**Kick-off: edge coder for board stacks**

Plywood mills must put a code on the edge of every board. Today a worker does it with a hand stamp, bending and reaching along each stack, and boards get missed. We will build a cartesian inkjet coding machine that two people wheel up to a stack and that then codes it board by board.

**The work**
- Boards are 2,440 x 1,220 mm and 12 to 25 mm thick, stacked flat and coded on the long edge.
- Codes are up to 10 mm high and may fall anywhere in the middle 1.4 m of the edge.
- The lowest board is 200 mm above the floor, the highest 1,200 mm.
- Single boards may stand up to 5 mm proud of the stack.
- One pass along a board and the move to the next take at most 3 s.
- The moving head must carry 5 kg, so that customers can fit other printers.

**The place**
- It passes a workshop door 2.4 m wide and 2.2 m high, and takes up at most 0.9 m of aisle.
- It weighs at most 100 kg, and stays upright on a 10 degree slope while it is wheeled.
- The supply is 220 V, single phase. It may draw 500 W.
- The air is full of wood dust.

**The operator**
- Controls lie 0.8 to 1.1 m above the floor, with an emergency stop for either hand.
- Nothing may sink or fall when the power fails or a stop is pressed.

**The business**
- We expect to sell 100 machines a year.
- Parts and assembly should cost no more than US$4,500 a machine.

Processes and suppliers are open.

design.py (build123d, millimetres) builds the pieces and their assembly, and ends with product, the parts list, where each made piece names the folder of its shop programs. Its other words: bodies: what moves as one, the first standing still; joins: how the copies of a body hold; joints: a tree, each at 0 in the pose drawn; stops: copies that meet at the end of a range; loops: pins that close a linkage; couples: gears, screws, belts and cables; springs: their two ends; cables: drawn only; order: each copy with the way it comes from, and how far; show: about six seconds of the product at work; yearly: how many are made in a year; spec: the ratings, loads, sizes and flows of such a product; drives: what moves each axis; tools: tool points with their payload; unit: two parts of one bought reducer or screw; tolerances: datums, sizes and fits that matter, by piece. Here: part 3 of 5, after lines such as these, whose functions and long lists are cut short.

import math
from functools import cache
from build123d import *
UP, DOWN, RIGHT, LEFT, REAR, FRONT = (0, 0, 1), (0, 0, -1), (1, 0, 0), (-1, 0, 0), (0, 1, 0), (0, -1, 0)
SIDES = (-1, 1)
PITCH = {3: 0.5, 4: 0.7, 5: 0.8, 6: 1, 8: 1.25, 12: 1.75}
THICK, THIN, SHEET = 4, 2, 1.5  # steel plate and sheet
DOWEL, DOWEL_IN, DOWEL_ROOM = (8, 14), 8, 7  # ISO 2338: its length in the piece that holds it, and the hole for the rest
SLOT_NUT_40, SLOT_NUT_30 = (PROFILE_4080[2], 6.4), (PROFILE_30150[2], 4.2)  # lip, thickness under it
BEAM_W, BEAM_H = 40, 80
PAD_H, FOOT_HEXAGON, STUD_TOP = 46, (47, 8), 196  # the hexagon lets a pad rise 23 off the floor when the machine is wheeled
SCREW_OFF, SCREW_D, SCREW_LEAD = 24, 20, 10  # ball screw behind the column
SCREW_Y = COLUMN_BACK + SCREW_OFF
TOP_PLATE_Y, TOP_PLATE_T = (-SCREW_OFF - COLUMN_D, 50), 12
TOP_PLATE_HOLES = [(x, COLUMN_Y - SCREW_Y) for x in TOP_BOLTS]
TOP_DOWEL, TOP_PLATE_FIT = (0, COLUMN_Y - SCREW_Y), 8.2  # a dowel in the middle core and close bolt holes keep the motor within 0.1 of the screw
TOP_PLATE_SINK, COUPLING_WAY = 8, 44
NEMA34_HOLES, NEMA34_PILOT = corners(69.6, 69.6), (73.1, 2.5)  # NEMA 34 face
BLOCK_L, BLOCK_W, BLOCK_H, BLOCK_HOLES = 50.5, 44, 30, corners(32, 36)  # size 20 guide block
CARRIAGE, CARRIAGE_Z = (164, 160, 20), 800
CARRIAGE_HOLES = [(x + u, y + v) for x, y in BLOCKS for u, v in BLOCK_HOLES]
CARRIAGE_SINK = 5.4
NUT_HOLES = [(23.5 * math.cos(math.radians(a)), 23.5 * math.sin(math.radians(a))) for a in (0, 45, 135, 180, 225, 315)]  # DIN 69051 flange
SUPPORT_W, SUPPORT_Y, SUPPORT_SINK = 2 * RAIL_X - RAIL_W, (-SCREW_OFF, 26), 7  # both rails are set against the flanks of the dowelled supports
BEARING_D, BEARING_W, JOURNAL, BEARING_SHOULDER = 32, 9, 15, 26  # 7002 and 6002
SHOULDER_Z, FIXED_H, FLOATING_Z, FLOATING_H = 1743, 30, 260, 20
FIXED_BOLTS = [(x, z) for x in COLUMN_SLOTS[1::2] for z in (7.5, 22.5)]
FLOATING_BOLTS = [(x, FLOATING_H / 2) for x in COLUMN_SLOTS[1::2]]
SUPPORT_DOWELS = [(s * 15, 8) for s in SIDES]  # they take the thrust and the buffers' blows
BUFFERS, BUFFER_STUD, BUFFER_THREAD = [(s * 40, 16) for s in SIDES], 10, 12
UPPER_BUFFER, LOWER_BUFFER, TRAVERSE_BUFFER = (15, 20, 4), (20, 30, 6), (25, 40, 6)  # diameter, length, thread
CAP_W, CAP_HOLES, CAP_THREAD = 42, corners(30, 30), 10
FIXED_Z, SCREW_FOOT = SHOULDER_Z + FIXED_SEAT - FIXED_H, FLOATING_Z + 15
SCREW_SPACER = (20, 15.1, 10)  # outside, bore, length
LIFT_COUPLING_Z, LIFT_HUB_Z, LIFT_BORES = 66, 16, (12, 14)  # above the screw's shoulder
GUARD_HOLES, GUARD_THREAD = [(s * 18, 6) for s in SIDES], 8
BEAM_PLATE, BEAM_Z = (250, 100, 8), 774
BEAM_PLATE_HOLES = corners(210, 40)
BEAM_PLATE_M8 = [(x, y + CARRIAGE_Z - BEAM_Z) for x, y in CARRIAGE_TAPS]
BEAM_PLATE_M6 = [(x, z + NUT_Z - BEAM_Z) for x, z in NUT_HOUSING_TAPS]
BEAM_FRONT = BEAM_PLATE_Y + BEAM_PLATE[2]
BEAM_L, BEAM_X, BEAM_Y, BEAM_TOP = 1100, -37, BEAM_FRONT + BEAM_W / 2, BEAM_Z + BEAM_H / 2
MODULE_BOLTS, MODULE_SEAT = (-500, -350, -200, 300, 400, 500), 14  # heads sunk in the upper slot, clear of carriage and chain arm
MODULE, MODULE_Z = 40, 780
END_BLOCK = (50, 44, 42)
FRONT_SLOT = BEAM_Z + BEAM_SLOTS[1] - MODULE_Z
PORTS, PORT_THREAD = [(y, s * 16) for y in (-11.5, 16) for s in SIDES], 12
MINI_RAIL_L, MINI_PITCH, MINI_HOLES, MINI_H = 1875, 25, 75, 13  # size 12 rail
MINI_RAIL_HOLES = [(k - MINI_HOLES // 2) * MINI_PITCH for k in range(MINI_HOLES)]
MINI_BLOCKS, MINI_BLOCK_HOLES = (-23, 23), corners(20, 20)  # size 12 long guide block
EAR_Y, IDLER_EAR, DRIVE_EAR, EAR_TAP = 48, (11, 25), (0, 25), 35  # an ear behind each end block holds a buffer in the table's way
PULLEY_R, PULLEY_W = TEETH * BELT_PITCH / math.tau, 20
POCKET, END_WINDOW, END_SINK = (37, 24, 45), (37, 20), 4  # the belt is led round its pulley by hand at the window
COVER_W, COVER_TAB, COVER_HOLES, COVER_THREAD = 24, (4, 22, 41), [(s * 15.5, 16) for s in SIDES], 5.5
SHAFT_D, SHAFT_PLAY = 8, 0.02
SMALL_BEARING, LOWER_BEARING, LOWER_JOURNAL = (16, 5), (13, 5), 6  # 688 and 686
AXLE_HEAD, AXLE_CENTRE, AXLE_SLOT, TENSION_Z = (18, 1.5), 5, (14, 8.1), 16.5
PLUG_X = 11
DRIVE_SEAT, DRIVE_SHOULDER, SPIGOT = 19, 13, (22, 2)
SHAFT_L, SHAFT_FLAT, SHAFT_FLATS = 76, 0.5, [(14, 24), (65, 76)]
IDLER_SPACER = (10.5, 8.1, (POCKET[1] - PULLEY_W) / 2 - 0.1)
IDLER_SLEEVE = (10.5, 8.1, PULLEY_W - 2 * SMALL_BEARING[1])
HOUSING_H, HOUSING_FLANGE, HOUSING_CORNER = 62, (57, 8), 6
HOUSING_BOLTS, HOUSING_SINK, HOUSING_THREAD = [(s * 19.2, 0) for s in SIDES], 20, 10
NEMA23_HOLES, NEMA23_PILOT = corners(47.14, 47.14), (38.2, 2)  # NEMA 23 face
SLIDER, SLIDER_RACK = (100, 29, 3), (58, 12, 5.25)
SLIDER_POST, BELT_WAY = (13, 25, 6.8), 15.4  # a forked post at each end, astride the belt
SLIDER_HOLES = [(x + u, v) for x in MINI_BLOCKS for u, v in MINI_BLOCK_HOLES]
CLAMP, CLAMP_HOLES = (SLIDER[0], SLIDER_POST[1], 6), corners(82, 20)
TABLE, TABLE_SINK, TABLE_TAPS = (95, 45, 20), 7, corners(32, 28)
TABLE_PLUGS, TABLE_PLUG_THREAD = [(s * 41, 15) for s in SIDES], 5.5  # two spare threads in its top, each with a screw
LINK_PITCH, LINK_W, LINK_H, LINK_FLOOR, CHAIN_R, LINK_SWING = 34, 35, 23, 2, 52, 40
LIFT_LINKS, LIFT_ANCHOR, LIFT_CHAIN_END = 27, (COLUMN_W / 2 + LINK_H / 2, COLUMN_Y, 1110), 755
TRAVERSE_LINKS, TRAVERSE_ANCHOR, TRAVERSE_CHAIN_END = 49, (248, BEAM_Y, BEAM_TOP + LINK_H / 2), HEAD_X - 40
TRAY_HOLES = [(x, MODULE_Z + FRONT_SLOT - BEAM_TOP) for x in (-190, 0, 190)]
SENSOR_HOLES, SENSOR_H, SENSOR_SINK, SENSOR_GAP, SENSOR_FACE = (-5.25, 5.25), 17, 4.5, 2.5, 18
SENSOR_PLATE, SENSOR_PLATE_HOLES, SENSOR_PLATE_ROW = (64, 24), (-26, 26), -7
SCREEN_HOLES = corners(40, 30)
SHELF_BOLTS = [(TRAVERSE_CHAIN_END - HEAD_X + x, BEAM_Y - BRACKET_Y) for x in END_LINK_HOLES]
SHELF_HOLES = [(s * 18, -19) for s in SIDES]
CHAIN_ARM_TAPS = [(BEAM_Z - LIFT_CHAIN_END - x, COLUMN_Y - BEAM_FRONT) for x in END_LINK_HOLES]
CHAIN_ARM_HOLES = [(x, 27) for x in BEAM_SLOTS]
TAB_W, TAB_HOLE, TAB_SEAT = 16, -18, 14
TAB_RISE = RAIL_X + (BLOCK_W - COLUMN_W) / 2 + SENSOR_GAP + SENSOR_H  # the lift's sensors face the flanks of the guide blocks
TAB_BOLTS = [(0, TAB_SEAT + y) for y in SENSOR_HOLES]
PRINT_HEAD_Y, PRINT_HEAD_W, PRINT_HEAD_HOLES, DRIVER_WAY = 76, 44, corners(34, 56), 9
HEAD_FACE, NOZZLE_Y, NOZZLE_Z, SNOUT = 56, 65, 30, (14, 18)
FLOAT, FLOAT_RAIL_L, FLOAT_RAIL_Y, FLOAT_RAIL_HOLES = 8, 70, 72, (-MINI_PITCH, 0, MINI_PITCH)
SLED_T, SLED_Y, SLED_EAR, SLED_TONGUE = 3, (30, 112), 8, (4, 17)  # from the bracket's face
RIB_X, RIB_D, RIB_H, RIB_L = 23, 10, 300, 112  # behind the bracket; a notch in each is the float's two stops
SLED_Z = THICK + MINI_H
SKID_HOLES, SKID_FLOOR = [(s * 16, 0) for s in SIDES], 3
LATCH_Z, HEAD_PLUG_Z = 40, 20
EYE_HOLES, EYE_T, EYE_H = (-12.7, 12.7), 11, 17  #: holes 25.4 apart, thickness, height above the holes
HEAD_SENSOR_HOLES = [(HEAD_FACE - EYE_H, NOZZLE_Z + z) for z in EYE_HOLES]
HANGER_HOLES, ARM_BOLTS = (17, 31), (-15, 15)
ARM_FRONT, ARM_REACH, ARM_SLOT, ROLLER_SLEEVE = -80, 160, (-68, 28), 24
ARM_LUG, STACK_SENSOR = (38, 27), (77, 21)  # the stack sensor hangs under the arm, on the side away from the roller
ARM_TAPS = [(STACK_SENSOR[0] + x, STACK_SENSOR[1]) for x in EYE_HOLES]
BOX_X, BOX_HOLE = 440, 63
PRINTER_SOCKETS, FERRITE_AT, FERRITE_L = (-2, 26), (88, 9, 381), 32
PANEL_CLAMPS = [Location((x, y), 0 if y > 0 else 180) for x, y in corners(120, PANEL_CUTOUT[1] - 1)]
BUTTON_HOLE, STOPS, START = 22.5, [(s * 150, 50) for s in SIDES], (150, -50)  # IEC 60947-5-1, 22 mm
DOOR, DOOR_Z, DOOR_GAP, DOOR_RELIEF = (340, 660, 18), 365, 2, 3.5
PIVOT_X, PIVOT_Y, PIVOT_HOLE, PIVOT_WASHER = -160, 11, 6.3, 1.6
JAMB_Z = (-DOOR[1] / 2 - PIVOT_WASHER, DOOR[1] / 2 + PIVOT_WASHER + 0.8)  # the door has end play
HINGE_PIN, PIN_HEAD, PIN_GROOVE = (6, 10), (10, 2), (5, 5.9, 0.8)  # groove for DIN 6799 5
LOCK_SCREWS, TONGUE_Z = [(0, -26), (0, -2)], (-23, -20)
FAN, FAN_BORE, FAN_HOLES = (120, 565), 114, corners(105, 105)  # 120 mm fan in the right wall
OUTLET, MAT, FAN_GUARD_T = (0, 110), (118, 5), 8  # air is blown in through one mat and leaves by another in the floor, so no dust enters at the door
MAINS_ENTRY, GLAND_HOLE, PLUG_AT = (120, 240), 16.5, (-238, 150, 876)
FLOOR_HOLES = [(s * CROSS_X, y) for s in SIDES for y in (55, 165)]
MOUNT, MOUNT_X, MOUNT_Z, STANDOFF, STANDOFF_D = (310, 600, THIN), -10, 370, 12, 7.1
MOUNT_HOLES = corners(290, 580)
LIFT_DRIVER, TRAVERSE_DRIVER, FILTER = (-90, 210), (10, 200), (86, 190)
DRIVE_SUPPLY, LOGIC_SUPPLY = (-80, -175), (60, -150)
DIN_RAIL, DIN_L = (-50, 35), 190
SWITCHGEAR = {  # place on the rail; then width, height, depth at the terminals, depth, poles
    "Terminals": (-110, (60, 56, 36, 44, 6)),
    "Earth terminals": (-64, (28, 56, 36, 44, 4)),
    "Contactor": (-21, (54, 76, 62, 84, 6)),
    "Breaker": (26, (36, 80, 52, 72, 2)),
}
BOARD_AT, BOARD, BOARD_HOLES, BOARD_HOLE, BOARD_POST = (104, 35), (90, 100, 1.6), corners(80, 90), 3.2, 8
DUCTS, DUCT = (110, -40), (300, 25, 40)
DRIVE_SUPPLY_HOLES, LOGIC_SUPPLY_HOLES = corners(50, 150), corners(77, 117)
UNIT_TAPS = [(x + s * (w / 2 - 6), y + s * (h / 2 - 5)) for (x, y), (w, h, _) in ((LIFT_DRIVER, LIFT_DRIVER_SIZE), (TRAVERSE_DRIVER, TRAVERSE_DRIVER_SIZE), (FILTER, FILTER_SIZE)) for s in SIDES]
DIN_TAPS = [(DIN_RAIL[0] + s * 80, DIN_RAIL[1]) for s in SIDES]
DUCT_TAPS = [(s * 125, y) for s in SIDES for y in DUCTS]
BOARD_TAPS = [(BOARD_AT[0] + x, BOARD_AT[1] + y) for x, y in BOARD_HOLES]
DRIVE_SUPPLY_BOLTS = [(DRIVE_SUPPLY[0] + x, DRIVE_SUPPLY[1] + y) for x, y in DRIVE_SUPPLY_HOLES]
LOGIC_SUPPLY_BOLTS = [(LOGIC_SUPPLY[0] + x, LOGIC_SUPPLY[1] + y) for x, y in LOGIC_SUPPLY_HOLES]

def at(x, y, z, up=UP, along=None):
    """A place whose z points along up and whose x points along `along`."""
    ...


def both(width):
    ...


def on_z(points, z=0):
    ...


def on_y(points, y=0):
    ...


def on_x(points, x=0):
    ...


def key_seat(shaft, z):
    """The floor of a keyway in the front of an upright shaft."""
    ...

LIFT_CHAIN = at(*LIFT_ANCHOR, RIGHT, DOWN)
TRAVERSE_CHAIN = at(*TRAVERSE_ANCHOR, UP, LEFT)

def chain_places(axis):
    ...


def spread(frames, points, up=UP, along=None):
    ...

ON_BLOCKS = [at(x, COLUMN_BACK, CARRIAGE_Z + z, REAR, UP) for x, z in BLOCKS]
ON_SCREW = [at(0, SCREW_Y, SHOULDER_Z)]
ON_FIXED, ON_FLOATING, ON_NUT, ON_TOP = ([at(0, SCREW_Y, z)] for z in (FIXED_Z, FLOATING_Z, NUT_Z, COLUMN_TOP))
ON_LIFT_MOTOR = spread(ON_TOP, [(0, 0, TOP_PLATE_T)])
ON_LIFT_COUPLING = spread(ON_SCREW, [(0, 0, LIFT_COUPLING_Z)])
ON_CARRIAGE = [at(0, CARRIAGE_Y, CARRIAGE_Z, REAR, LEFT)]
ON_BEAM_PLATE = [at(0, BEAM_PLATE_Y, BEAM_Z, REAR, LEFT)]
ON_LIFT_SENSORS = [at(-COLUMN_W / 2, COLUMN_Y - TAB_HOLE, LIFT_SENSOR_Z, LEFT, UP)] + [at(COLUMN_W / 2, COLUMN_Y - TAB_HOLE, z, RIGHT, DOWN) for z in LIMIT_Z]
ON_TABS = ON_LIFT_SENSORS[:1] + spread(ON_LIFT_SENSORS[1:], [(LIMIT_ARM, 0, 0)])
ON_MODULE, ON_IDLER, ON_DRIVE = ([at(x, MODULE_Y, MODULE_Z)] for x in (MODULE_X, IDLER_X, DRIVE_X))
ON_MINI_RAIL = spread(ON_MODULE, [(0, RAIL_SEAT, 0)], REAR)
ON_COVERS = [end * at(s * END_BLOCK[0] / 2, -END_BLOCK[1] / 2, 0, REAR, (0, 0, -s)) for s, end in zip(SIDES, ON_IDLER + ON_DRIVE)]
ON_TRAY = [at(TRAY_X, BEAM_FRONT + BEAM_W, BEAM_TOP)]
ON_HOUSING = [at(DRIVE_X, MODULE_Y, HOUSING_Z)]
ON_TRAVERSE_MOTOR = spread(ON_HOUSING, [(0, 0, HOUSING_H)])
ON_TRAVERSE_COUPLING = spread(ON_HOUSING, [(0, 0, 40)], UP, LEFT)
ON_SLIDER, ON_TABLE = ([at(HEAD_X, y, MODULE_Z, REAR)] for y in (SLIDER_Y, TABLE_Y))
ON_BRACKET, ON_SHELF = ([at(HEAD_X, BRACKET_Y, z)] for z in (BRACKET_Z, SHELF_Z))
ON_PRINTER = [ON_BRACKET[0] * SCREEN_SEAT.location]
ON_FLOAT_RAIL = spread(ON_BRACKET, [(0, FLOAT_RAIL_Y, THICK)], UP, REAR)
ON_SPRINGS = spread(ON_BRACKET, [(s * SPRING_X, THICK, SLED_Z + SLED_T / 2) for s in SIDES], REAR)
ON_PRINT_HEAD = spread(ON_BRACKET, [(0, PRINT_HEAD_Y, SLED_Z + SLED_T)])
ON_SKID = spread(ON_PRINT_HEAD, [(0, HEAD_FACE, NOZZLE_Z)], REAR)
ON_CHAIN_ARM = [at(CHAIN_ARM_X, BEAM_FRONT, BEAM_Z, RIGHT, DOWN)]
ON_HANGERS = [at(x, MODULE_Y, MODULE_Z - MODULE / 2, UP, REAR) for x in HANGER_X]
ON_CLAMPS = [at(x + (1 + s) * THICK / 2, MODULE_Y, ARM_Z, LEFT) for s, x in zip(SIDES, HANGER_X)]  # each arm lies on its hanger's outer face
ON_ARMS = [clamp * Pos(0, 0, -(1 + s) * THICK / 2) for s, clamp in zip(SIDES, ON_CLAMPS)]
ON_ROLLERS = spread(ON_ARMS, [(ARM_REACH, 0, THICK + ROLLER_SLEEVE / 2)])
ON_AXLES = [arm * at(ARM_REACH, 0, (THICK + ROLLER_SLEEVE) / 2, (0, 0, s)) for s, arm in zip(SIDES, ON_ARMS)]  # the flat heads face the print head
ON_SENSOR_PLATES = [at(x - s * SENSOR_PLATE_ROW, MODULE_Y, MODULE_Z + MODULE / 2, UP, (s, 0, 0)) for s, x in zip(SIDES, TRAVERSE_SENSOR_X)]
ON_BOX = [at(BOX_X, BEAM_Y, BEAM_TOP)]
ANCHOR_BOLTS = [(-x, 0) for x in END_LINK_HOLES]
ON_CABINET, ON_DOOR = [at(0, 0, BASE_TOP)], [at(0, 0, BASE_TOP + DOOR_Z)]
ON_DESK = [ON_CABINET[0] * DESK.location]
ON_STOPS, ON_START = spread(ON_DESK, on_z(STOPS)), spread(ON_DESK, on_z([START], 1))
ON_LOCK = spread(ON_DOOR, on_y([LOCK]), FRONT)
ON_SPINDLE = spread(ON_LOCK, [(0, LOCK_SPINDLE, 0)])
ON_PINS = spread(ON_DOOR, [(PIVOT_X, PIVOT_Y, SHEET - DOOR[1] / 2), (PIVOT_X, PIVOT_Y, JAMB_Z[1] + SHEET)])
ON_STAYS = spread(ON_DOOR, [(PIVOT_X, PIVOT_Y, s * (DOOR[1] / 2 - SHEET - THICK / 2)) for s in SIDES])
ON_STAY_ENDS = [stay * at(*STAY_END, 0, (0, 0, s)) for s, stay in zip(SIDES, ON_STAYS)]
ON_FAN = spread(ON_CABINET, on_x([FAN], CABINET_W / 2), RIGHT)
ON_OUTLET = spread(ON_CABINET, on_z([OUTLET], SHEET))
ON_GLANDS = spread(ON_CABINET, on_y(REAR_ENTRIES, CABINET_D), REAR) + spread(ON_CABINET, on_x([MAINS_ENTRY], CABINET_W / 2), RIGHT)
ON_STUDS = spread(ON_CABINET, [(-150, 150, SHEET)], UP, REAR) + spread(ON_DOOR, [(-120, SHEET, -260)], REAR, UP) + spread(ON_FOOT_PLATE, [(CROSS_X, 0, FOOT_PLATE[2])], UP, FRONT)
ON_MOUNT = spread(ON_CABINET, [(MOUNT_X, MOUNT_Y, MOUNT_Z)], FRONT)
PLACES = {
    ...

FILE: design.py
    "Top plate screw": spread(ON_TOP, on_z(TOP_PLATE_HOLES, TOP_PLATE_T - TOP_PLATE_SINK)),
    "Top dowel": spread(ON_TOP, on_z([TOP_DOWEL], -DOWEL_IN)),
    "Sensor tab": ON_TABS[:1],
    "Limit tab": ON_TABS[1:],
    "Tab screw": spread(ON_TABS, [(0, TAB_HOLE, THIN)]),

    "Lift sensor": spread(ON_LIFT_SENSORS[:1], [(0, TAB_SEAT, TAB_RISE)], DOWN),
    "Limit sensor": spread(ON_LIFT_SENSORS[1:], [(0, TAB_SEAT, TAB_RISE)], DOWN, LEFT),
    "Lift sensor screw": spread(ON_LIFT_SENSORS, on_z(TAB_BOLTS, TAB_RISE - SENSOR_H + SENSOR_SINK), DOWN),
    "Lift sensor nut": spread(ON_LIFT_SENSORS, on_z(TAB_BOLTS, TAB_RISE + THIN)),
    # Lift drive
    "Ball screw": ON_SCREW,
    "Fixed support": ON_FIXED,
    "Floating support": ON_FLOATING,
    "Support screw": spread(ON_FIXED, on_y(FIXED_BOLTS, SUPPORT_Y[1] - SUPPORT_SINK), REAR) + spread(ON_FLOATING, on_y(FLOATING_BOLTS, SUPPORT_Y[1] - SUPPORT_SINK), REAR),
    "Support dowel": spread(ON_FIXED + ON_FLOATING, on_y(SUPPORT_DOWELS, SUPPORT_Y[0] + DOWEL_IN), FRONT),
    "Fixed bearing outer": spread(ON_SCREW, [(0, 0, 0), (0, 0, BEARING_W)]),
    "Fixed bearing inner": spread(ON_SCREW, [(0, 0, 0), (0, 0, BEARING_W)]),
    "Floating bearing outer": [at(0, SCREW_Y, SCREW_FOOT - BEARING_W)],
    "Floating bearing inner": [at(0, SCREW_Y, SCREW_FOOT - BEARING_W)],
    "Circlip": [at(0, SCREW_Y, SCREW_FOOT - BEARING_W - 1)],
    "Bearing cap": spread(ON_SCREW, [(0, 0, 2 * BEARING_W)]),
    "Cap screw": spread(ON_SCREW, on_z(CAP_HOLES, 2 * BEARING_W + THICK)),
    "Screw spacer": spread(ON_SCREW, [(0, 0, 2 * BEARING_W)]),
    "Screw locknut": spread(ON_SCREW, [(0, 0, 2 * BEARING_W + SCREW_SPACER[2])]),
    "Buffer": spread(ON_FIXED, on_z(BUFFERS), DOWN),
    "Lower buffer": spread(ON_FLOATING, on_z(BUFFERS, FLOATING_H)),
    "Lift coupling": ON_LIFT_COUPLING,
    "Lift spider": ON_LIFT_COUPLING,
    "Screw key": [ON_LIFT_COUPLING[0] * key_seat(LIFT_BORES[0], -LIFT_HUB_Z)],
    "Motor key": [ON_LIFT_COUPLING[0] * key_seat(LIFT_BORES[1], LIFT_HUB_Z)],
    "Lift set screw": spread(ON_LIFT_COUPLING, [(0, 17, -15.5), (0, 18, 15.5)], REAR),
    "Lift motor": ON_LIFT_MOTOR,
    "Lift rotor": ON_LIFT_MOTOR,
    "Lift brake": spread(ON_LIFT_MOTOR, [(0, 0, 102)]),
    "Lift encoder": spread(ON_LIFT_MOTOR, [(0, 0, 120)]),
    "Lift motor screw": spread(ON_LIFT_MOTOR, on_z(NEMA34_HOLES, 9)),
    "Coupling guard": ON_FIXED,
    "Guard screw": spread(ON_FIXED, on_y(GUARD_HOLES, SUPPORT_Y[1] + THIN), REAR),
    # Lift carriage and beam
    "Guide block": ON_BLOCKS,
    "Guide caps": ON_BLOCKS,
    "Ball nut": ON_NUT,
    "Nut housing": ON_NUT,
    "Flange screw": spread(ON_NUT, on_z(NUT_HOLES, -10), DOWN),
    "Lift carriage": ON_CARRIAGE,
    "Carriage screw": spread(ON_CARRIAGE, on_z(CARRIAGE_HOLES, CARRIAGE[2] - CARRIAGE_SINK)),
    "Beam plate": ON_BEAM_PLATE,
    "Beam plate screw": spread(ON_BEAM_PLATE, on_z(BEAM_PLATE_M8, BEAM_PLATE[2])),
    "Nut housing screw": spread(ON_BEAM_PLATE, on_z(BEAM_PLATE_M6, BEAM_PLATE[2])),
    "Support beam": [at(BEAM_X, BEAM_Y, BEAM_Z)],
    "Beam washer": spread(ON_BEAM_PLATE, on_z(BEAM_PLATE_HOLES), DOWN),
    "Beam screw": spread(ON_BEAM_PLATE, on_z(BEAM_PLATE_HOLES, -1.6), DOWN),
    "Beam slot nut": spread(ON_BEAM_PLATE, on_z(BEAM_PLATE_HOLES, BEAM_PLATE[2]), DOWN),
    # Belt module
    "Module profile": ON_MODULE,
    "Module screw": [at(BEAM_X + x, BEAM_FRONT + MODULE_SEAT, MODULE_Z + FRONT_SLOT, FRONT) for x in MODULE_BOLTS],
    "Module nut": [at(BEAM_X + x, BEAM_FRONT + BEAM_W, MODULE_Z + FRONT_SLOT, FRONT) for x in MODULE_BOLTS] + spread(ON_HANGERS, [(0, y, 0) for y in HANGER_HOLES], DOWN, REAR) + spread(ON_SENSOR_PLATES, [(x, 0, 0) for x in SENSOR_PLATE_HOLES]) + spread(ON_TRAY, on_y(TRAY_HOLES), FRONT),
    "Traverse rail": ON_MINI_RAIL,
    "Traverse rail screw": spread(ON_MINI_RAIL, [(x, 0, 3.5) for x in MINI_RAIL_HOLES[::2]]),
    "Idler block": ON_IDLER,
    "Drive block": ON_DRIVE,
    "End block screw": spread(ON_IDLER, on_x(PORTS, END_SINK - END_BLOCK[0] / 2), LEFT) + spread(ON_DRIVE, on_x(PORTS, END_BLOCK[0] / 2 - END_SINK), RIGHT),
    "Plug screw": spread(ON_IDLER, [(PLUG_X, -END_BLOCK[1] / 2, 0)], FRONT),
    "End cover": ON_COVERS,
    "Cover screw": spread(ON_COVERS, on_z(COVER_HOLES, -SHEET), DOWN),
    "Traverse buffer": spread(ON_IDLER, [(IDLER_EAR[1], EAR_TAP, 0)], RIGHT) + spread(ON_DRIVE, [(DRIVE_EAR[0], EAR_TAP, 0)], LEFT),
    "Idler pulley": ON_IDLER,
    "Idler bearing outer": spread(ON_IDLER, [(0, 0, -PULLEY_W / 2), (0, 0, PULLEY_W / 2 - SMALL_BEARING[1])]),
    "Idler bearing inner": spread(ON_IDLER, [(0, 0, -PULLEY_W / 2), (0, 0, PULLEY_W / 2 - SMALL_BEARING[1])]),
    "Idler spacer": spread(ON_IDLER, [(0, 0, -PULLEY_W / 2 - IDLER_SPACER[2]), (0, 0, PULLEY_W / 2)]),
    "Idler sleeve": spread(ON_IDLER, [(0, 0, -IDLER_SLEEVE[2] / 2)]),
    "Idler axle": ON_IDLER,
    "Tension screw": spread(ON_IDLER, [(-END_BLOCK[0] / 2, 0, s * TENSION_Z) for s in SIDES], LEFT),
    "Drive pulley": ON_DRIVE,
    "Pulley set screw": spread(ON_DRIVE, [(0, SHAFT_FLAT - SHAFT_D / 2 - 8, 0)], FRONT),
    "Drive bearing outer": spread(ON_DRIVE, [(0, 0, DRIVE_SEAT - SMALL_BEARING[1])]),
    "Drive bearing inner": spread(ON_DRIVE, [(0, 0, DRIVE_SEAT - SMALL_BEARING[1])]),
    "Lower bearing outer": spread(ON_DRIVE, [(0, 0, -DRIVE_SEAT)]),
    "Lower bearing inner": spread(ON_DRIVE, [(0, 0, -DRIVE_SEAT)]),
    "Drive shaft": spread(ON_DRIVE, [(0, 0, -DRIVE_SEAT)]),
    "Belt": ON_MODULE,
    "Motor housing": ON_HOUSING,
    "Housing screw": spread(ON_HOUSING, on_z(HOUSING_BOLTS, HOUSING_H - HOUSING_SINK)),
    "Traverse coupling": ON_TRAVERSE_COUPLING,
    "Traverse spider": ON_TRAVERSE_COUPLING,
    "Traverse set screw": spread(ON_TRAVERSE_COUPLING, [(0, SHAFT_D / 2 - SHAFT_FLAT + 8, z) for z in both(19)], REAR),
    "Traverse motor": ON_TRAVERSE_MOTOR,
    "Traverse rotor": spread(ON_TRAVERSE_MOTOR, [(0, 0, 0)], UP, LEFT),
    "Traverse encoder": spread(ON_TRAVERSE_MOTOR, [(0, 0, 66)]),
    "Traverse motor screw": spread(ON_TRAVERSE_MOTOR, on_z(NEMA23_HOLES, 5)),
    "Sensor plate": ON_SENSOR_PLATES,
    "Sensor plate screw": spread(ON_SENSOR_PLATES, [(x, 0, THICK) for x in SENSOR_PLATE_HOLES]),
    "Traverse sensor": spread(ON_SENSOR_PLATES, [(SENSOR_PLATE_ROW, 0, THICK)]),
    "Traverse sensor screw": spread(ON_SENSOR_PLATES, [(SENSOR_PLATE_ROW, y, THICK + SENSOR_H - SENSOR_SINK) for y in SENSOR_HOLES]),
    "Junction box": ON_BOX,
    "Box screw": spread(ON_BOX, [(s * BOX_HOLE, 0, 3) for s in SIDES]),
    # Rollers
    "Hanger": ON_HANGERS,
    "Hanger screw": spread(ON_HANGERS, [(0, y, -THICK) for y in HANGER_HOLES], DOWN),
    "Roller arm": ON_ARMS,
    "Arm washer": spread(ON_CLAMPS, [(x, 0, z) for x in ARM_BOLTS for z in (THICK, -THICK - 1)]),
    "Arm screw": spread(ON_CLAMPS, [(x, 0, THICK + 1) for x in ARM_BOLTS]),
    "Arm nut": spread(ON_CLAMPS, [(x, 0, -THICK - 1) for x in ARM_BOLTS], DOWN),
    "Roller sleeve": ON_ROLLERS,
    "Roller hub": ON_ROLLERS,
    "Roller tyre": ON_ROLLERS,
    "Roller screw": spread(ON_AXLES, [(0, 0, (THICK + ROLLER_SLEEVE) / 2)]),
    "Roller nut": spread(ON_AXLES, [(0, 0, -(THICK + ROLLER_SLEEVE) / 2)], DOWN),
    "Stack sensor": spread(ON_ARMS[1:], on_z([STACK_SENSOR], -EYE_T)),
    "Stack sensor screw": spread(ON_ARMS[1:], on_z(ARM_TAPS, -EYE_T), DOWN),
    # Traverse carriage and printer
    "Traverse block": spread(ON_SLIDER, [(x, 0, -MINI_H) for x in MINI_BLOCKS]),
    "Slider": ON_SLIDER,
    "Slider screw": spread(ON_SLIDER, on_z(SLIDER_HOLES, SLIDER[2])),
    "Belt clamp": spread(ON_SLIDER, [(0, 0, SLIDER_POST[2])]),
    "Table": ON_TABLE,
    "Table screw": spread(ON_TABLE, on_z(CLAMP_HOLES, TABLE[2] - TABLE_SINK)),
    "Table top screw": spread(ON_TABLE, on_y(TABLE_PLUGS, -TABLE[1] / 2), FRONT),
    "Head bracket": ON_BRACKET,
    "Bracket rib": spread(ON_BRACKET, [(x, 0, 0) for x in (-RIB_X - THICK, RIB_X)], RIGHT),
    "Bracket screw": spread(ON_TABLE, on_z(TABLE_TAPS, TABLE[2] + THICK)),
    "Chain shelf": ON_SHELF,
    "Shelf screw": spread(ON_SHELF, on_y(SHELF_HOLES, -THIN), FRONT),
    "Shelf nut": spread(ON_SHELF, on_y(SHELF_HOLES, THICK), REAR),
    "Printer": ON_PRINTER,
    "Printer glass": spread(ON_PRINTER, [(0, 3, 34.5)]),
    "Printer sockets": ON_PRINTER,
    "Printer screw": spread(ON_PRINTER, on_z(SCREEN_HOLES, -THICK), DOWN),
    "Ferrite": spread(ON_BRACKET, [FERRITE_AT]),
    "Float rail": ON_FLOAT_RAIL,
    "Float rail screw": spread(ON_FLOAT_RAIL, [(x, 0, 3.5) for x in FLOAT_RAIL_HOLES]),
    "Float block": spread(ON_BRACKET, [(0, PRINT_HEAD_Y, THICK)], UP, REAR),
    "Head sled": spread(ON_BRACKET, [(0, 0, SLED_Z)]),
    "Sled screw": spread(ON_PRINT_HEAD, on_z(MINI_BLOCK_HOLES)),
    "Float spring": ON_SPRINGS,
    "Print head": ON_PRINT_HEAD,
    "Cartridge": ON_PRINT_HEAD,
    "Cartridge latch": spread(ON_PRINT_HEAD, [(-PRINT_HEAD_W / 2, 0, LATCH_Z)], LEFT, FRONT),
    "Print head screw": spread(ON_PRINT_HEAD, on_z(PRINT_HEAD_HOLES, -SLED_T), DOWN),
    "Skid": ON_SKID,
    "Skid screw": spread(ON_SKID, on_z(SKID_HOLES, SKID_FLOOR)),
    "Board sensor": spread(ON_PRINT_HEAD, [(-PRINT_HEAD_W / 2, HEAD_FACE - EYE_H, NOZZLE_Z)], LEFT, UP),
    "Board sensor screw": spread(ON_PRINT_HEAD, on_x(HEAD_SENSOR_HOLES, -PRINT_HEAD_W / 2 - EYE_T), LEFT),
    # Drag chains
    "Lift chain anchor": [LIFT_CHAIN],
    "Lift anchor screw": spread([LIFT_CHAIN], on_z(ANCHOR_BOLTS, LINK_FLOOR - LINK_H / 2)),
    "Anchor slot nut": spread([LIFT_CHAIN], on_z(ANCHOR_BOLTS, -LINK_H / 2)),
    "Lift chain link": chain_places("Lift")[:-1],
    "Lift chain end": chain_places("Lift")[-1:],
    "Lift end screw": spread(ON_CHAIN_ARM, on_z(CHAIN_ARM_TAPS, -LINK_FLOOR), DOWN),
    "Chain arm": ON_CHAIN_ARM,
    "Chain arm screw": spread(ON_CHAIN_ARM, on_y(CHAIN_ARM_HOLES, -THICK), FRONT),
    "Chain arm slot nut": spread(ON_CHAIN_ARM, on_y(CHAIN_ARM_HOLES), FRONT, UP),
    "Traverse chain anchor": [TRAVERSE_CHAIN],
    "Traverse anchor screw": spread([TRAVERSE_CHAIN], on_z(ANCHOR_BOLTS, LINK_FLOOR - LINK_H / 2)),
    "Top slot nut": spread([TRAVERSE_CHAIN], on_z(ANCHOR_BOLTS, -LINK_H / 2)) + spread(ON_BOX, [(s * BOX_HOLE, 0, 0) for s in SIDES]),
    "Chain tray": ON_TRAY,
    "Tray screw": spread(ON_TRAY, on_y(TRAY_HOLES, -THIN), FRONT),
    "Traverse chain link": chain_places("Traverse")[:-1],
    "Traverse chain end": [chain_places("Traverse")[-1] * Rot(180, 0, 0)],
    "Traverse end screw": spread(ON_SHELF, on_z(SHELF_BOLTS, LINK_FLOOR)),
    "Traverse end nut": spread(ON_SHELF, on_z(SHELF_BOLTS, -THIN), DOWN),
    # Cabinet
    "Cabinet shell": ON_CABINET,
    "Cabinet back": ON_CABINET,
    "Cabinet top": spread(ON_DESK, [(0, 0, -SHEET)]),
    "Door jamb": [ON_DOOR[0] * at(0, 0, z, (0, 0, s), (s, 0, 0)) for s, z in zip(SIDES, JAMB_Z)],
    "Door stop": spread(ON_DOOR, [(DOOR[0] / 2 + DOOR_GAP, 0, 0)], RIGHT, DOWN),
    "Cabinet screw": spread(ON_CABINET, on_z(FLOOR_HOLES, SHEET)),
    "Door": ON_DOOR,
    "Door stay": ON_STAYS,
    "Stay screw": spread(ON_STAY_ENDS, [(0, 0, THICK / 2)]),
    "Stay nut": spread(ON_STAY_ENDS, [(0, 0, -THICK / 2)], DOWN),
    "Hinge pin": ON_PINS,
    "Hinge washer": [ON_DOOR[0] * at(PIVOT_X, PIVOT_Y, s * DOOR[1] / 2, (0, 0, s)) for s in SIDES],
    "Hinge clip": spread(ON_PINS, [(0, 0, -PIN_GROOVE[1] - 0.75)], UP, FRONT),
    "Lock case": ON_LOCK,
    "Lock clamp": ON_LOCK,
    "Lock screw": spread(ON_LOCK, on_z(LOCK_SCREWS, -16.5), DOWN),
    "Lock handle": ON_SPINDLE,
    "Lock tongue": ON_SPINDLE,
    "Tongue screw": spread(ON_SPINDLE, [(0, 0, TONGUE_Z[0])], DOWN),
    "Touch panel": ON_DESK,
    "Touch glass": spread(ON_DESK, [(0, 0, 3.5)]),
    "Panel clamp": [ON_DESK[0] * clamp for clamp in PANEL_CLAMPS],
    "Stop barrel": ON_STOPS,
    "Stop mushroom": ON_STOPS,
    "Stop nut": spread(ON_DESK, on_z(STOPS, -SHEET), DOWN),
    "Stop contacts": ON_STOPS,
    "Legend plate": spread(ON_DESK, on_z([START])),
    "Start barrel": ON_START,
    "Start button": ON_START,
    "Start nut": spread(ON_DESK, on_z([START], -SHEET), DOWN),
    "Start contacts": ON_START,
    "Fan frame": spread(ON_FAN, [(0, 0, -SHEET - 25)]),
    "Fan rotor": spread(ON_FAN, [(0, 0, -SHEET - 25)]),
    "Fan guard": ON_FAN + ON_OUTLET,
    "Filter mat": ON_FAN + ON_OUTLET,
    "Fan screw": spread(ON_FAN, on_z(FAN_HOLES, FAN_GUARD_T)),
    "Outlet screw": spread(ON_OUTLET, on_z(FAN_HOLES, FAN_GUARD_T)),
    "Fan nut": spread(ON_FAN, on_z(FAN_HOLES, -SHEET - 25), DOWN),
    "Outlet nut": spread(ON_OUTLET, on_z(FAN_HOLES, -SHEET), DOWN),
    "Gland": ON_GLANDS,
    "Gland nut": spread(ON_GLANDS, [(0, 0, -SHEET)], DOWN),
    "Mains plug": [at(*PLUG_AT, LEFT, FRONT)],
    "Earth stud": ON_STUDS,
    "Earth washer": spread(ON_STUDS, [(0, 0, 1)]),
    "Earth lug": spread(ON_STUDS, [(0, 0, 2)]),
    "Earth lock washer": spread(ON_STUDS, [(0, 0, 3)]),
    "Earth nut": spread(ON_STUDS, [(0, 0, 3.6)]),
    # Mounting plate
    "Standoff": spread(ON_MOUNT, on_z(MOUNT_HOLES, -THIN - STANDOFF)),
    "Mounting plate": spread(ON_MOUNT, [(0, 0, -THIN)]),
    "Clinch nut": spread(ON_MOUNT, on_z(UNIT_TAPS + DIN_TAPS + DUCT_TAPS, -THIN), DOWN),
    "Post nut": spread(ON_MOUNT, on_z(BOARD_TAPS, -THIN), DOWN),
    "Mounting screw": spread(ON_MOUNT, on_z(MOUNT_HOLES)),
    "Lift driver": spread(ON_MOUNT, on_z([LIFT_DRIVER])),
    "Lift driver terminals": spread(ON_MOUNT, on_z([LIFT_DRIVER])),
    "Traverse driver": spread(ON_MOUNT, on_z([TRAVERSE_DRIVER])),
    "Traverse driver terminals": spread(ON_MOUNT, on_z([TRAVERSE_DRIVER])),
    "Mains filter": spread(ON_MOUNT, on_z([FILTER])),
    "Filter terminals": spread(ON_MOUNT, on_z([FILTER])),
    "Unit screw": spread(ON_MOUNT, on_z(UNIT_TAPS, 3) + on_z(DIN_TAPS, 1) + on_z(DUCT_TAPS, 2)),
    "Drive supply": spread(ON_MOUNT, on_z([DRIVE_SUPPLY])),
    "Drive supply terminals": spread(ON_MOUNT, on_z([DRIVE_SUPPLY])),
    "Drive supply cover": spread(ON_MOUNT, on_z([DRIVE_SUPPLY])),
    "Logic supply": spread(ON_MOUNT, on_z([LOGIC_SUPPLY])),
    "Logic supply terminals": spread(ON_MOUNT, on_z([LOGIC_SUPPLY])),
    "Logic supply cover": spread(ON_MOUNT, on_z([LOGIC_SUPPLY])),
    "Drive supply screw": spread(ON_MOUNT, on_z(DRIVE_SUPPLY_BOLTS, -THIN), DOWN),
    "Logic supply screw": spread(ON_MOUNT, on_z(LOGIC_SUPPLY_BOLTS, -THIN), DOWN),
    "DIN rail": spread(ON_MOUNT, on_z([DIN_RAIL])),
    **{name: spread(ON_MOUNT, [(x, DIN_RAIL[1], 0)]) for name, (x, _) in SWITCHGEAR.items()},
    "Duct": spread(ON_MOUNT, [(0, y, 0) for y in DUCTS]),
    "Board post": spread(ON_MOUNT, on_z(BOARD_TAPS)),
    "Relay board": spread(ON_MOUNT, on_z([BOARD_AT], BOARD_POST)),
    "Board screw": spread(ON_MOUNT, on_z(BOARD_TAPS, BOARD_POST + BOARD[2])),
}


def placed(name, piece):
    return [place * piece for place in PLACES[name]]


def every(*names):
    return [f"{name}-{k + 1}" for name in names for k in range(len(PLACES[name]))]


def spot(frame, x=0, y=0, z=0):
    return tuple((frame * Pos(x, y, z)).position)


# Pieces

EXTRUDED, MILLED, STEEL, SHEET_STEEL = "aluminium 6063-T6", "aluminium 6061-T6", "mild steel S235", "steel DC01"
TURNED, HARD_STEEL = "free-cutting steel 11SMnPb30", "bearing steel"
SILVER, BLACK_ANODISED, ZINC, RUBBER = "aluminium", "#1c1c1f anodised aluminium", "zinc steel", "black rubber"
BLACK_PAINT, BLUE_PAINT, GREY_PAINT = "#1e1e21 paint", "#2482dc paint", "#a9aca8 paint"
BLACK_PLASTIC, GREY_PLASTIC, GREEN_PLASTIC = "#1b1b1e plastic", "grey plastic", "green plastic"
FOOT = "levelling foot, fixed base M12 x 150, base 88 with anchor holes, 500 kg"
CASTOR = "swivel castor with brake, wheel 50 x 22, plate 64 x 50, 50 kg"
GUIDE = "profile rail and carriage 20, standard, 1660 long, 17.8 kN"
MINI_GUIDE, FLOAT_GUIDE = (f"profile rail and carriage miniature 12, long, {length} long, 3.72 kN" for length in (MINI_RAIL_L, FLOAT_RAIL_L))
BALL_SCREW = "ball screw and nut 20 x 10, thread 1468 long, ends machined"
ANGULAR = "angular contact ball bearing 7002, 15 x 32 x 9, sealed"
LIFT_COUPLING, TRAVERSE_COUPLING = "jaw coupling 40 x 50, bores 12 and 14 with keyways", "jaw coupling 25 x 30, bores 8"
LIFT_MOTOR = "closed-loop stepper motor NEMA 34, 4.5 N m, 6 A, with 24 V spring brake of 2 N m and encoder"
TRAVERSE_MOTOR = "closed-loop stepper motor NEMA 23, 1.9 N m, 2.8 A, with encoder"
INDUCTIVE = "inductive sensor PL-05N, top face, 5 mm, NPN, 24 V"
ROLLER = "polyurethane guide roller 50 x 18 with bearing, bore 6"
PRINTER = "thermal inkjet controller with 4.3 inch touch screen, 24 V 2 A"
PRINT_HEAD = "thermal inkjet print head, 12.7 mm, with 42 ml cartridge"
LIFT_DRAG, TRAVERSE_DRAG = (f"drag chain 18 x 25, R 50, {links} links with end brackets" for links in (LIFT_LINKS, TRAVERSE_LINKS))
DOOR_LOCK = "flush cabinet lock with handle and tongue, 29 x 92"
TOUCH_PANEL = "7 inch touch panel with PLC, 24 V 18 W"
STOP_BUTTON = "emergency stop switch LAY37-02ZS, 22 mm, yellow collar, 2 NC, 10 A"
START_BUTTON = "push button switch LA38-10, 22 mm, momentary, 1 NO, 10 A"
COOLING_FAN = "cabinet fan 12025, 24 V 5 W, 135 m3/h"
LARGE_DRIVER, SMALL_DRIVER = "closed-loop stepper driver, 48 V, 8 A", "closed-loop stepper driver, 48 V, 5 A"
SUPPLY_48, SUPPLY_24 = "switching power supply 350 W, 220 V to 48 V, 7.3 A", "switching power supply 150 W, 220 V to 24 V, 6.5 A"
MAINS_FILTER = "mains filter 250 V 6 A, with finger-safe terminals"
CABLE_GLAND = "cable gland M16 x 1.5, cable 4.5 to 10 mm, nylon"


def made(folder, material, finish):
    return {"folder": folder, "material": material, "finish": finish}


def unit(name, material, finish, grams, threads=()):
    return {"bought": name, "material": material, "finish": finish, "grams": grams, "threads": list(threads)}


def thread(d, start, end, male=False, pitch=None):
    return {"male": male, "d": d, "pitch": pitch or PITCH[d], "from": start, "to": end}


def tapped(m, points, start, end):
    return [thread(m, (x, y, start), (x, y, end)) for x, y in points]


def slot_nut(m, series, lip, thick):
    ball = " with sprung ball" if series == 30 else ""  # the column's slots stand upright
    return unit(f"slide-in T-slot nut{ball} for profile {series}, slot 8, M{m}", STEEL, ZINC, 1.3 * thick, tapped(m, [(0, 0)], -lip / 2, -lip - thick))


def buffer(d, length, m, grams):
    return unit(f"rubber buffer {d} x {length}, 70 Shore A, with stud M{m}", "rubber", RUBBER, grams, [thread(m, (0, 0, 0), (0, 0, -BUFFER_STUD), True)])


PIECES = {
    "Base beam": made("base_beam", EXTRUDED, SILVER),
    "Cross member": made("cross_member", EXTRUDED, SILVER),
    "Base screw": {"bought": "ISO4762 M8x45"},
    "End cap": unit("end cap for profile 40 x 80", "PA6", "#d9d9d4 plastic", 12),
    "End cap screw": {"bought": "ISO7380 M8x16", "finish": ZINC},
    "Foot pad": unit(FOOT, "PA6", BLACK_PLASTIC, 130),
    "Foot stud": unit(FOOT, STEEL, ZINC, 175, [thread(12, (0, 0, sum(FOOT_HEXAGON)), (0, 0, STUD_TOP), True)]),
    "Foot nut": {"bought": "ISO4032 M12"},
    "Castor plate": made("castor_plate", STEEL, BLACK_PAINT),
    "Rear castor plate": made("rear_castor_plate", STEEL, BLACK_PAINT),
    "Castor plate screw": {"bought": "ISO4762 M8x16"},
    "Castor fork": unit(CASTOR, STEEL, BLACK_PAINT, 190),
    "Castor hub": unit(CASTOR, "PP", "#d0d0d0 plastic", 18),
    "Castor tyre": unit(CASTOR, "TPU", BLACK_PLASTIC, 25),
    "Castor screw": {"bought": "ISO4762 M6x8"},
    "Castor slot nut": slot_nut(8, 40, *SLOT_NUT_40),
    "Foot plate": made("foot_plate", STEEL, BLACK_PAINT),
    "Foot plate screw": {"bought": "ISO4762 M8x20"},
    "Cross slot nut": slot_nut(8, 40, *SLOT_NUT_40),
    "Column": made("column", EXTRUDED, SILVER),
    "Stiffener": made("stiffener", EXTRUDED, SILVER),
    "Column screw": {"bought": "ISO4762 M8x30"},
    "Stiffener screw": {"bought": "ISO4762 M6x25"},
    "Column slot nut": slot_nut(6, 30, *SLOT_NUT_30),
    "Lift rail": unit(GUIDE, HARD_STEEL, "ground steel", 3670),
    "Rail screw": {"bought": "ISO4762 M5x16"},
    "Rail slot nut": slot_nut(5, 30, *SLOT_NUT_30),
    "Top plate": made("top_plate", MILLED, BLACK_ANODISED),
    "Top plate screw": {"bought": "ISO4762 M8x25"},
    "Top dowel": {"bought": "ISO2338 8x14"},

    "Sensor tab": made("sensor_tab", SHEET_STEEL, ZINC),
    "Limit tab": made("limit_tab", SHEET_STEEL, ZINC),
    "Tab screw": {"bought": "ISO7380 M5x8"},
    "Lift sensor": unit(INDUCTIVE, "ABS", "#2f86c8 plastic", 25),
    "Limit sensor": unit(INDUCTIVE, "ABS", BLACK_PLASTIC, 25),
    "Lift sensor screw": {"bought": "ISO4762 M3x20"},
    "Lift sensor nut": {"bought": "ISO10511 M3"},
    "Ball screw": unit(BALL_SCREW, HARD_STEEL, "bright steel", 3400, [thread(SCREW_D, (0, 0, SCREW_FOOT - SHOULDER_Z), (0, 0, 0), True, SCREW_LEAD), thread(JOURNAL, (0, 0, 26), (0, 0, 40), True, 1)]),
    "Fixed support": made("fixed_support", MILLED, BLACK_ANODISED),
    "Floating support": made("floating_support", MILLED, BLACK_ANODISED),
    "Support screw": {"bought": "ISO4762 M6x50"},
    "Support dowel": {"bought": "ISO2338 8x14"},
    "Fixed bearing outer": unit(ANGULAR, HARD_STEEL, "ground steel", 20),
    "Fixed bearing inner": unit(ANGULAR, HARD_STEEL, "ground steel", 10),
    "Floating bearing outer": {"bought": "BEARING 6002"},
    "Floating bearing inner": {"bought": "BEARING 6002"},
    "Circlip": {**unit("shaft circlip DIN 471 15 x 1", "spring steel", "blackened steel", 0.7), "flexible": True},
    "Bearing cap": made("bearing_cap", STEEL, ZINC),
    "Cap screw": {"bought": "ISO4762 M4x12"},
    "Screw spacer": made("screw_spacer", TURNED, "blackened steel"),
    "Screw locknut": unit("bearing lock nut M15x1, prevailing torque", STEEL, "blackened steel", 16, [thread(JOURNAL, (0, 0, 0), (0, 0, 8), pitch=1)]),
    "Buffer": buffer(*UPPER_BUFFER, 7),
    "Lower buffer": buffer(*LOWER_BUFFER, 17),
    "Lift coupling": unit(LIFT_COUPLING, MILLED, "aluminium", 130, [thread(6, (0, 6, z), (0, 20, z)) for z in both(31)]),
    "Lift spider": unit(LIFT_COUPLING, "TPU", "red plastic", 9),
    "Screw key": unit("parallel key DIN6885 A 4 x 4 x 16, steel C45", "steel C45", "bright steel", 1.9),
    "Motor key": unit("parallel key DIN6885 A 5 x 5 x 16, steel C45", "steel C45", "bright steel", 2.9),
    "Lift set screw": {"bought": "ISO4026 M6x12"},
    "Lift motor": unit(LIFT_MOTOR, "laminated steel", BLACK_PAINT, 2300),
    "Lift rotor": unit(LIFT_MOTOR, "steel C45", "ground steel", 1100),
    "Lift brake": unit(LIFT_MOTOR, STEEL, "#e6bb3c paint", 600),
    "Lift encoder": unit(LIFT_MOTOR, "PA6", BLACK_PLASTIC, 130),
    "Lift motor screw": {"bought": "ISO4762 M6x20"},
    "Coupling guard": made("coupling_guard", SHEET_STEEL, BLACK_PAINT),
    "Guard screw": {"bought": "ISO7380 M4x8"},
    "Guide block": unit(GUIDE, HARD_STEEL, "dark grey steel", 280, tapped(5, [(v, u) for u, v in BLOCK_HOLES], BLOCK_H, BLOCK_H - 6)),
    "Guide caps": unit(GUIDE, "acetal (POM)", "#1f9a62 plastic", 20),
    "Ball nut": unit(BALL_SCREW, HARD_STEEL, "grey steel", 380, [thread(SCREW_D, (0, 0, -10), (0, 0, 48), pitch=SCREW_LEAD)]),
    "Nut housing": made("nut_housing", MILLED, SILVER),
    "Flange screw": {"bought": "ISO4762 M6x20"},
    "Lift carriage": made("lift_carriage", MILLED, SILVER),
    "Carriage screw": {"bought": "ISO4762 M5x20"},
    "Beam plate": made("beam_plate", STEEL, BLACK_PAINT),
    "Beam plate screw": {"bought": "ISO10642 M8x25"},
    "Nut housing screw": {"bought": "ISO10642 M6x20"},
    "Support beam": made("support_beam", EXTRUDED, SILVER),
    "Beam washer": {"bought": "ISO7089 M8"},
    "Beam screw": {"bought": "ISO4762 M8x20"},
    "Beam slot nut": slot_nut(8, 40, *SLOT_NUT_40),
    "Module profile": made("module_profile", EXTRUDED, "#57524a anodised aluminium"),
    "Module screw": {"bought": "ISO4762 M4x30"},
    "Module nut": unit("slide-in T-slot nut for linear modules, slot 5, M4", STEEL, ZINC, 2, tapped(4, [(0, 0)], -0.2, -4.3)),
    "Traverse rail": unit(MINI_GUIDE, HARD_STEEL, "ground steel", 1220),
    "Traverse rail screw": {"bought": "ISO4762 M3x8"},
    "Idler block": made("idler_block", MILLED, BLACK_ANODISED),
    "Drive block": made("drive_block", MILLED, BLACK_ANODISED),
    "End block screw": {"bought": "ISO4762 M4x55"},
    "Plug screw": {"bought": "ISO7380 M4x5", "finish": ZINC},
    "End cover": made("end_cover", SHEET_STEEL, BLACK_PAINT),
    "Cover screw": {"bought": "ISO7380 M3x6", "finish": ZINC},
    "Traverse buffer": buffer(*TRAVERSE_BUFFER, 30),
    "Idler pulley": unit("toothed idler HTD 5M, 18 teeth, 15 mm belt, seats 16", MILLED, "aluminium", 22),
    "Idler bearing outer": {"bought": "BEARING 688"},
    "Idler bearing inner": {"bought": "BEARING 688"},
    "Idler spacer": made("idler_spacer", TURNED, "blackened steel"),
    "Idler sleeve": made("idler_sleeve", TURNED, "blackened steel"),
    "Idler axle": made("idler_axle", "stainless steel 303", "stainless steel"),
    "Tension screw": {"bought": "ISO4762 M4x30"},
    "Drive pulley": unit("timing pulley HTD 5M, 18 teeth, 15 mm belt, bore 8", MILLED, "aluminium", 28, [thread(4, (0, -4, 0), (0, -11.5, 0))]),
    "Pulley set screw": {"bought": "ISO4026 M4x8"},
    "Drive bearing outer": {"bought": "BEARING 688"},
    "Drive bearing inner": {"bought": "BEARING 688"},
    "Lower bearing outer": {"bought": "BEARING 686"},
    "Lower bearing inner": {"bought": "BEARING 686"},
    "Drive shaft": made("drive_shaft", "steel C45", "ground steel"),
    "Belt": {**unit("timing belt HTD 5M, 15 wide, cut to 3960", "rubber", RUBBER, 230), "flexible": True},
    "Motor housing": made("motor_housing", MILLED, BLACK_ANODISED),
    "Housing screw": {"bought": "ISO4762 M4x50"},
    "Traverse coupling": unit(TRAVERSE_COUPLING, MILLED, "aluminium", 30, [thread(4, (0, 4, z), (0, 12.5, z)) for z in both(19)]),
    "Traverse spider": unit(TRAVERSE_COUPLING, "TPU", "red plastic", 2),
    "Traverse set screw": {"bought": "ISO4026 M4x8"},
    "Traverse motor": unit(TRAVERSE_MOTOR, "laminated steel", BLACK_PAINT, 760),
    "Traverse rotor": unit(TRAVERSE_MOTOR, "steel C45", "ground steel", 330),
    "Traverse encoder": unit(TRAVERSE_MOTOR, "PA6", BLACK_PLASTIC, 50),
    "Traverse motor screw": {"bought": "ISO4762 M4x12"},
    "Sensor plate": made("sensor_plate", STEEL, BLACK_PAINT),
    "Sensor plate screw": {"bought": "ISO4762 M4x8"},
    "Traverse sensor": unit(INDUCTIVE, "ABS", BLACK_PLASTIC, 25),
    "Traverse sensor screw": {"bought": "ISO4762 M3x16"},
    "Junction box": unit("flanged junction box 110 x 40 x 34 with grommets and 24 terminals", "ABS", BLACK_PLASTIC, 110),
    "Box screw": {"bought": "ISO7380 M4x12"},
    "Hanger": made("hanger", STEEL, BLACK_PAINT),
    "Hanger screw": {"bought": "ISO4762 M4x8"},
    "Roller arm": made("roller_arm", STEEL, BLACK_PAINT),
    "Arm washer": {"bought": "ISO7089 M5"},
    "Arm screw": {"bought": "ISO4762 M5x20"},
    "Arm nut": {"bought": "ISO7040 M5"},
    "Roller sleeve": unit(ROLLER, STEEL, ZINC, 12),
    "Roller hub": unit(ROLLER, MILLED, "aluminium", 35),
    "Roller tyre": unit(ROLLER, "TPU", RUBBER, 20),
    "Roller screw": {"bought": "ISO7380 M6x40"},
    "Roller nut": {"bought": "ISO7040 M6"},
    "Stack sensor": unit("photoelectric sensor, diffuse, narrow beam, 300 mm, NPN, 24 V", "ABS", BLACK_PLASTIC, 15),
    "Stack sensor screw": {"bought": "ISO4762 M3x16"},
    "Traverse block": unit(MINI_GUIDE, HARD_STEEL, "ground steel", 54, tapped(3, MINI_BLOCK_HOLES, MINI_H, MINI_H - 3.5)),
    "Slider": made("slider", MILLED, SILVER),
    "Slider screw": {"bought": "ISO10642 M3x6"},
    "Belt clamp": made("belt_clamp", MILLED, SILVER),
    "Table": made("table", MILLED, BLACK_ANODISED),
    "Table screw": {"bought": "ISO4762 M3x25"},
    "Table top screw": {"bought": "ISO7380 M3x4", "finish": ZINC},
    "Head bracket": made("head_bracket", STEEL, BLACK_PAINT),
    "Bracket rib": made("bracket_rib", STEEL, BLACK_PAINT),
    "Bracket screw": {"bought": "ISO4762 M5x16"},
    "Chain shelf": made("chain_shelf", SHEET_STEEL, BLACK_PAINT),
    "Shelf screw": {"bought": "ISO7380 M4x12"},
    "Shelf nut": {"bought": "ISO10511 M4"},
    "Printer": unit(PRINTER, MILLED, BLACK_PAINT, 480, tapped(4, SCREEN_HOLES, 0, 8)),
    "Printer glass": unit(PRINTER, "glass", "#27323d plastic", 15),
    "Printer sockets": unit(PRINTER, "brass C360", "chrome", 30),
    "Printer screw": {"bought": "ISO4762 M4x10"},
    "Ferrite": unit("clip-on ferrite sleeve for a 5 mm cable", "PA6", BLACK_PLASTIC, 11),
    "Float rail": unit(FLOAT_GUIDE, HARD_STEEL, "ground steel", 45),
    "Float rail screw": {"bought": "ISO4762 M3x8"},
    "Float block": unit(FLOAT_GUIDE, HARD_STEEL, "ground steel", 54, tapped(3, MINI_BLOCK_HOLES, MINI_H, MINI_H - 3.5)),
    "Head sled": made("head_sled", STEEL, "blackened steel"),
    "Sled screw": {"bought": "ISO10642 M3x6"},
    "Float spring": made("float_spring", "spring steel", "bright steel"),
    "Print head": unit(PRINT_HEAD, MILLED, BLACK_PAINT, 400, tapped(4, PRINT_HEAD_HOLES, 0, 8) + [thread(3, (-PRINT_HEAD_W / 2, y, z), (7 - PRINT_HEAD_W / 2, y, z)) for y, z in HEAD_SENSOR_HOLES]
                       + [thread(3, (x, HEAD_FACE, NOZZLE_Z + z), (x, HEAD_FACE - 7, NOZZLE_Z + z)) for x, z in SKID_HOLES]),
    "Cartridge": unit(PRINT_HEAD, "PP", BLACK_PLASTIC, 110),
    "Cartridge latch": unit(PRINT_HEAD, "stainless steel 304", "stainless steel", 12),
    "Print head screw": {"bought": "ISO7380 M4x10"},
    "Skid": made("skid", "PA12", BLACK_PLASTIC),
    "Skid screw": {"bought": "ISO7380 M3x8"},
    "Board sensor": unit("photoelectric sensor, diffuse, 30 mm, NPN, 24 V", "ABS", BLACK_PLASTIC, 15),
    "Board sensor screw": {"bought": "ISO7380 M3x16"},
    "Lift chain anchor": unit(LIFT_DRAG, "PA6", BLACK_PLASTIC, 10),
    "Lift anchor screw": {"bought": "ISO7380 M4x8"},
    "Anchor slot nut": slot_nut(4, 30, *SLOT_NUT_30),
    "Lift chain link": unit(LIFT_DRAG, "PA6", BLACK_PLASTIC, 12),
    "Lift chain end": unit(LIFT_DRAG, "PA6", BLACK_PLASTIC, 12),
    "Lift end screw": {"bought": "ISO7380 M4x6"},
    "Chain arm": made("chain_arm", STEEL, BLACK_PAINT),
    "Chain arm screw": {"bought": "ISO4762 M6x12"},
    "Chain arm slot nut": slot_nut(6, 40, *SLOT_NUT_40),
    "Traverse chain anchor": unit(TRAVERSE_DRAG, "PA6", BLACK_PLASTIC, 10),
    "Traverse anchor screw": {"bought": "ISO7380 M4x12"},
    "Top slot nut": slot_nut(4, 40, *SLOT_NUT_40),
    "Chain tray": made("chain_tray", SHEET_STEEL, BLACK_PAINT),
    "Tray screw": {"bought": "ISO7380 M4x6"},
    "Traverse chain link": unit(TRAVERSE_DRAG, "PA6", BLACK_PLASTIC, 12),
    "Traverse chain end": unit(TRAVERSE_DRAG, "PA6", BLACK_PLASTIC, 12),
    "Traverse end screw": {"bought": "ISO7380 M4x10"},
    "Traverse end nut": {"bought": "ISO10511 M4"},
    "Cabinet shell": made("cabinet_shell", SHEET_STEEL, BLUE_PAINT),
    "Cabinet back": made("cabinet_back", SHEET_STEEL, BLUE_PAINT),
    "Cabinet top": made("cabinet_top", SHEET_STEEL, BLUE_PAINT),
    "Door jamb": made("door_jamb", SHEET_STEEL, BLUE_PAINT),
    "Door stop": made("door_stop", SHEET_STEEL, BLUE_PAINT),
    "Cabinet screw": {"bought": "ISO4762 M8x12"},
    "Door": made("door", SHEET_STEEL, GREY_PAINT),
    "Door stay": made("door_stay", STEEL, GREY_PAINT),
    "Stay screw": {"bought": "ISO4762 M6x12"},
    "Stay nut": {"bought": "ISO7040 M6"},
    "Hinge pin": made("hinge_pin", "stainless steel 303", "stainless steel"),
    "Hinge washer": {"bought": "NYLON M6"},
    "Hinge clip": {"bought": "DIN6799 5"},
    "Lock case": unit(DOOR_LOCK, "zinc", "chrome", 110, tapped(4, LOCK_SCREWS, -15, -7)),
    "Lock clamp": unit(DOOR_LOCK, STEEL, ZINC, 25),
    "Lock screw": {"bought": "ISO7380 M4x8"},
    "Lock handle": unit(DOOR_LOCK, "zinc", "chrome", 30, tapped(5, [(0, 0)], TONGUE_Z[0], TONGUE_Z[0] + 10)),
    "Lock tongue": unit(DOOR_LOCK, STEEL, ZINC, 20),
    "Tongue screw": {"bought": "ISO7380 M5x8"},
    "Touch panel": unit(TOUCH_PANEL, "ABS", "#b9bbba plastic", 700),
    "Touch glass": unit(TOUCH_PANEL, "glass", "#2c2e33 plastic", 40),
    "Panel clamp": unit("panel mounting clip with jack screw", STEEL, ZINC, 6),
    "Stop barrel": unit(STOP_BUTTON, "PA6", "#eaa63a plastic", 14, [thread(22, (0, 0, 0), (0, 0, -13), True, 1.5)]),
    "Stop mushroom": unit(STOP_BUTTON, "PA6", "#b8222e plastic", 14),
    "Stop nut": unit(STOP_BUTTON, "PA6", GREY_PLASTIC, 4, [thread(22, (0, 0, 0), (0, 0, 6), pitch=1.5)]),
    "Stop contacts": unit(STOP_BUTTON, "PA6", GREY_PLASTIC, 25),
    "Legend plate": unit("legend holder for 22 mm buttons", "ABS", BLACK_PLASTIC, 2),
    "Start barrel": unit(START_BUTTON, "zinc", "chrome", 20, [thread(22, (0, 0, 0), (0, 0, -13), True, 1.5)]),
    "Start button": unit(START_BUTTON, "PC", "#14785a plastic", 3),
    "Start nut": unit(START_BUTTON, "PA6", GREY_PLASTIC, 4, [thread(22, (0, 0, 0), (0, 0, 6), pitch=1.5)]),
    "Start contacts": unit(START_BUTTON, "PA6", GREY_PLASTIC, 19),
    "Fan frame": unit(COOLING_FAN, "PBT-GF30", BLACK_PLASTIC, 100),
    "Fan rotor": unit(COOLING_FAN, "PBT-GF30", BLACK_PLASTIC, 70),
    "Fan guard": unit("louvred filter holder for a 120 mm opening", "ABS", BLACK_PLASTIC, 50),
    "Filter mat": unit("filter mat G3, 118 x 5", "felt", "black felt", 3),
    "Fan screw": {"bought": "ISO7380 M4x40"},
    "Outlet screw": {"bought": "ISO7380 M4x16"},
    "Fan nut": {"bought": "ISO10511 M4"},
    "Outlet nut": {"bought": "ISO10511 M4"},
    "Gland": unit(CABLE_GLAND, "PA6", BLACK_PLASTIC, 6, [thread(16, (0, 0, 0), (0, 0, -8), True, 1.5)]),
    "Gland nut": unit(CABLE_GLAND, "PA6", BLACK_PLASTIC, 1.3, [thread(16, (0, 0, 0), (0, 0, 5), pitch=1.5)]),
    "Mains plug": unit("three-pin mains plug GB 1002, 250 V 10 A", "PVC", "#f0702a plastic", 45),
    "Earth stud": unit("weld stud M5 x 16, ISO 13918 PT, steel 4.8, copper plated", STEEL, "copper plated steel", 2.1, [thread(5, (0, 0, 2), (0, 0, 16), True)]),
    "Earth washer": {"bought": "ISO7089 M5"},
    "Earth lug": unit("ring terminal M5, 2.5 mm2", "copper", "tin", 1.2),
    "Earth lock washer": unit("serrated lock washer DIN 6798 A, M5", "spring steel", ZINC, 0.3),
    "Earth nut": {"bought": "ISO7040 M5"},
    "Standoff": {"bought": "STANDOFF M5x12"},
    "Mounting plate": made("mounting_plate", "galvanised steel DX51D", ZINC),
    "Clinch nut": {"bought": "CLINCH M4"},
    "Post nut": {"bought": "CLINCH M3"},
    "Mounting screw": {"bought": "ISO7380 M5x10"},
    "Lift driver": unit(LARGE_DRIVER, MILLED, BLACK_PAINT, 580),
    "Lift driver terminals": unit(LARGE_DRIVER, "PA6", GREEN_PLASTIC, 25),
    "Traverse driver": unit(SMALL_DRIVER, MILLED, BLACK_PAINT, 280),
    "Traverse driver terminals": unit(SMALL_DRIVER, "PA6", GREEN_PLASTIC, 20),
    "Mains filter": unit(MAINS_FILTER, STEEL, ZINC, 160),
    "Filter terminals": unit(MAINS_FILTER, "PA6", BLACK_PLASTIC, 8),
    "Unit screw": {"bought": "ISO7380 M4x8"},
    "Drive supply": unit(SUPPLY_48, MILLED, "aluminium", 760, tapped(4, DRIVE_SUPPLY_HOLES, 0, 5)),
    "Drive supply terminals": unit(SUPPLY_48, "PA6", BLACK_PLASTIC, 40),
    "Drive supply cover": unit(SUPPLY_48, "PC", "clear", 4),
    "Logic supply": unit(SUPPLY_24, MILLED, "aluminium", 480, tapped(3, LOGIC_SUPPLY_HOLES, 0, 3)),
    "Logic supply terminals": unit(SUPPLY_24, "PA6", BLACK_PLASTIC, 35),
    "Logic supply cover": unit(SUPPLY_24, "PC", "clear", 3),
    "Drive supply screw": {"bought": "ISO7380 M4x6"},
    "Logic supply screw": {"bought": "ISO7380 M3x4"},
    "DIN rail": unit("DIN rail 35 x 7.5, 190 long", STEEL, ZINC, 65),
    "Breaker": unit("circuit breaker, 2 poles, C6, 230 V, with DIN rail clip", "PA6", "white plastic", 210),
    "Contactor": unit("contactor, 3 poles of 20 A at 48 V DC, 1 NO + 1 NC mirror contact, coil 24 V DC with diode, with DIN rail clip", "PA6", GREY_PLASTIC, 350),
    "Terminals": unit("terminal block, 6 poles, 6 mm2, with DIN rail clip", "PA6", GREY_PLASTIC, 95),
    "Earth terminals": unit("earth terminal block, 8 clamps on one bar, 4 mm2, with DIN rail clip that earths the rail", "PA6", "#8fb82a plastic", 70),
    "Duct": unit("slotted wiring duct 25 x 40, 300 long", "PVC", GREY_PLASTIC, 55),
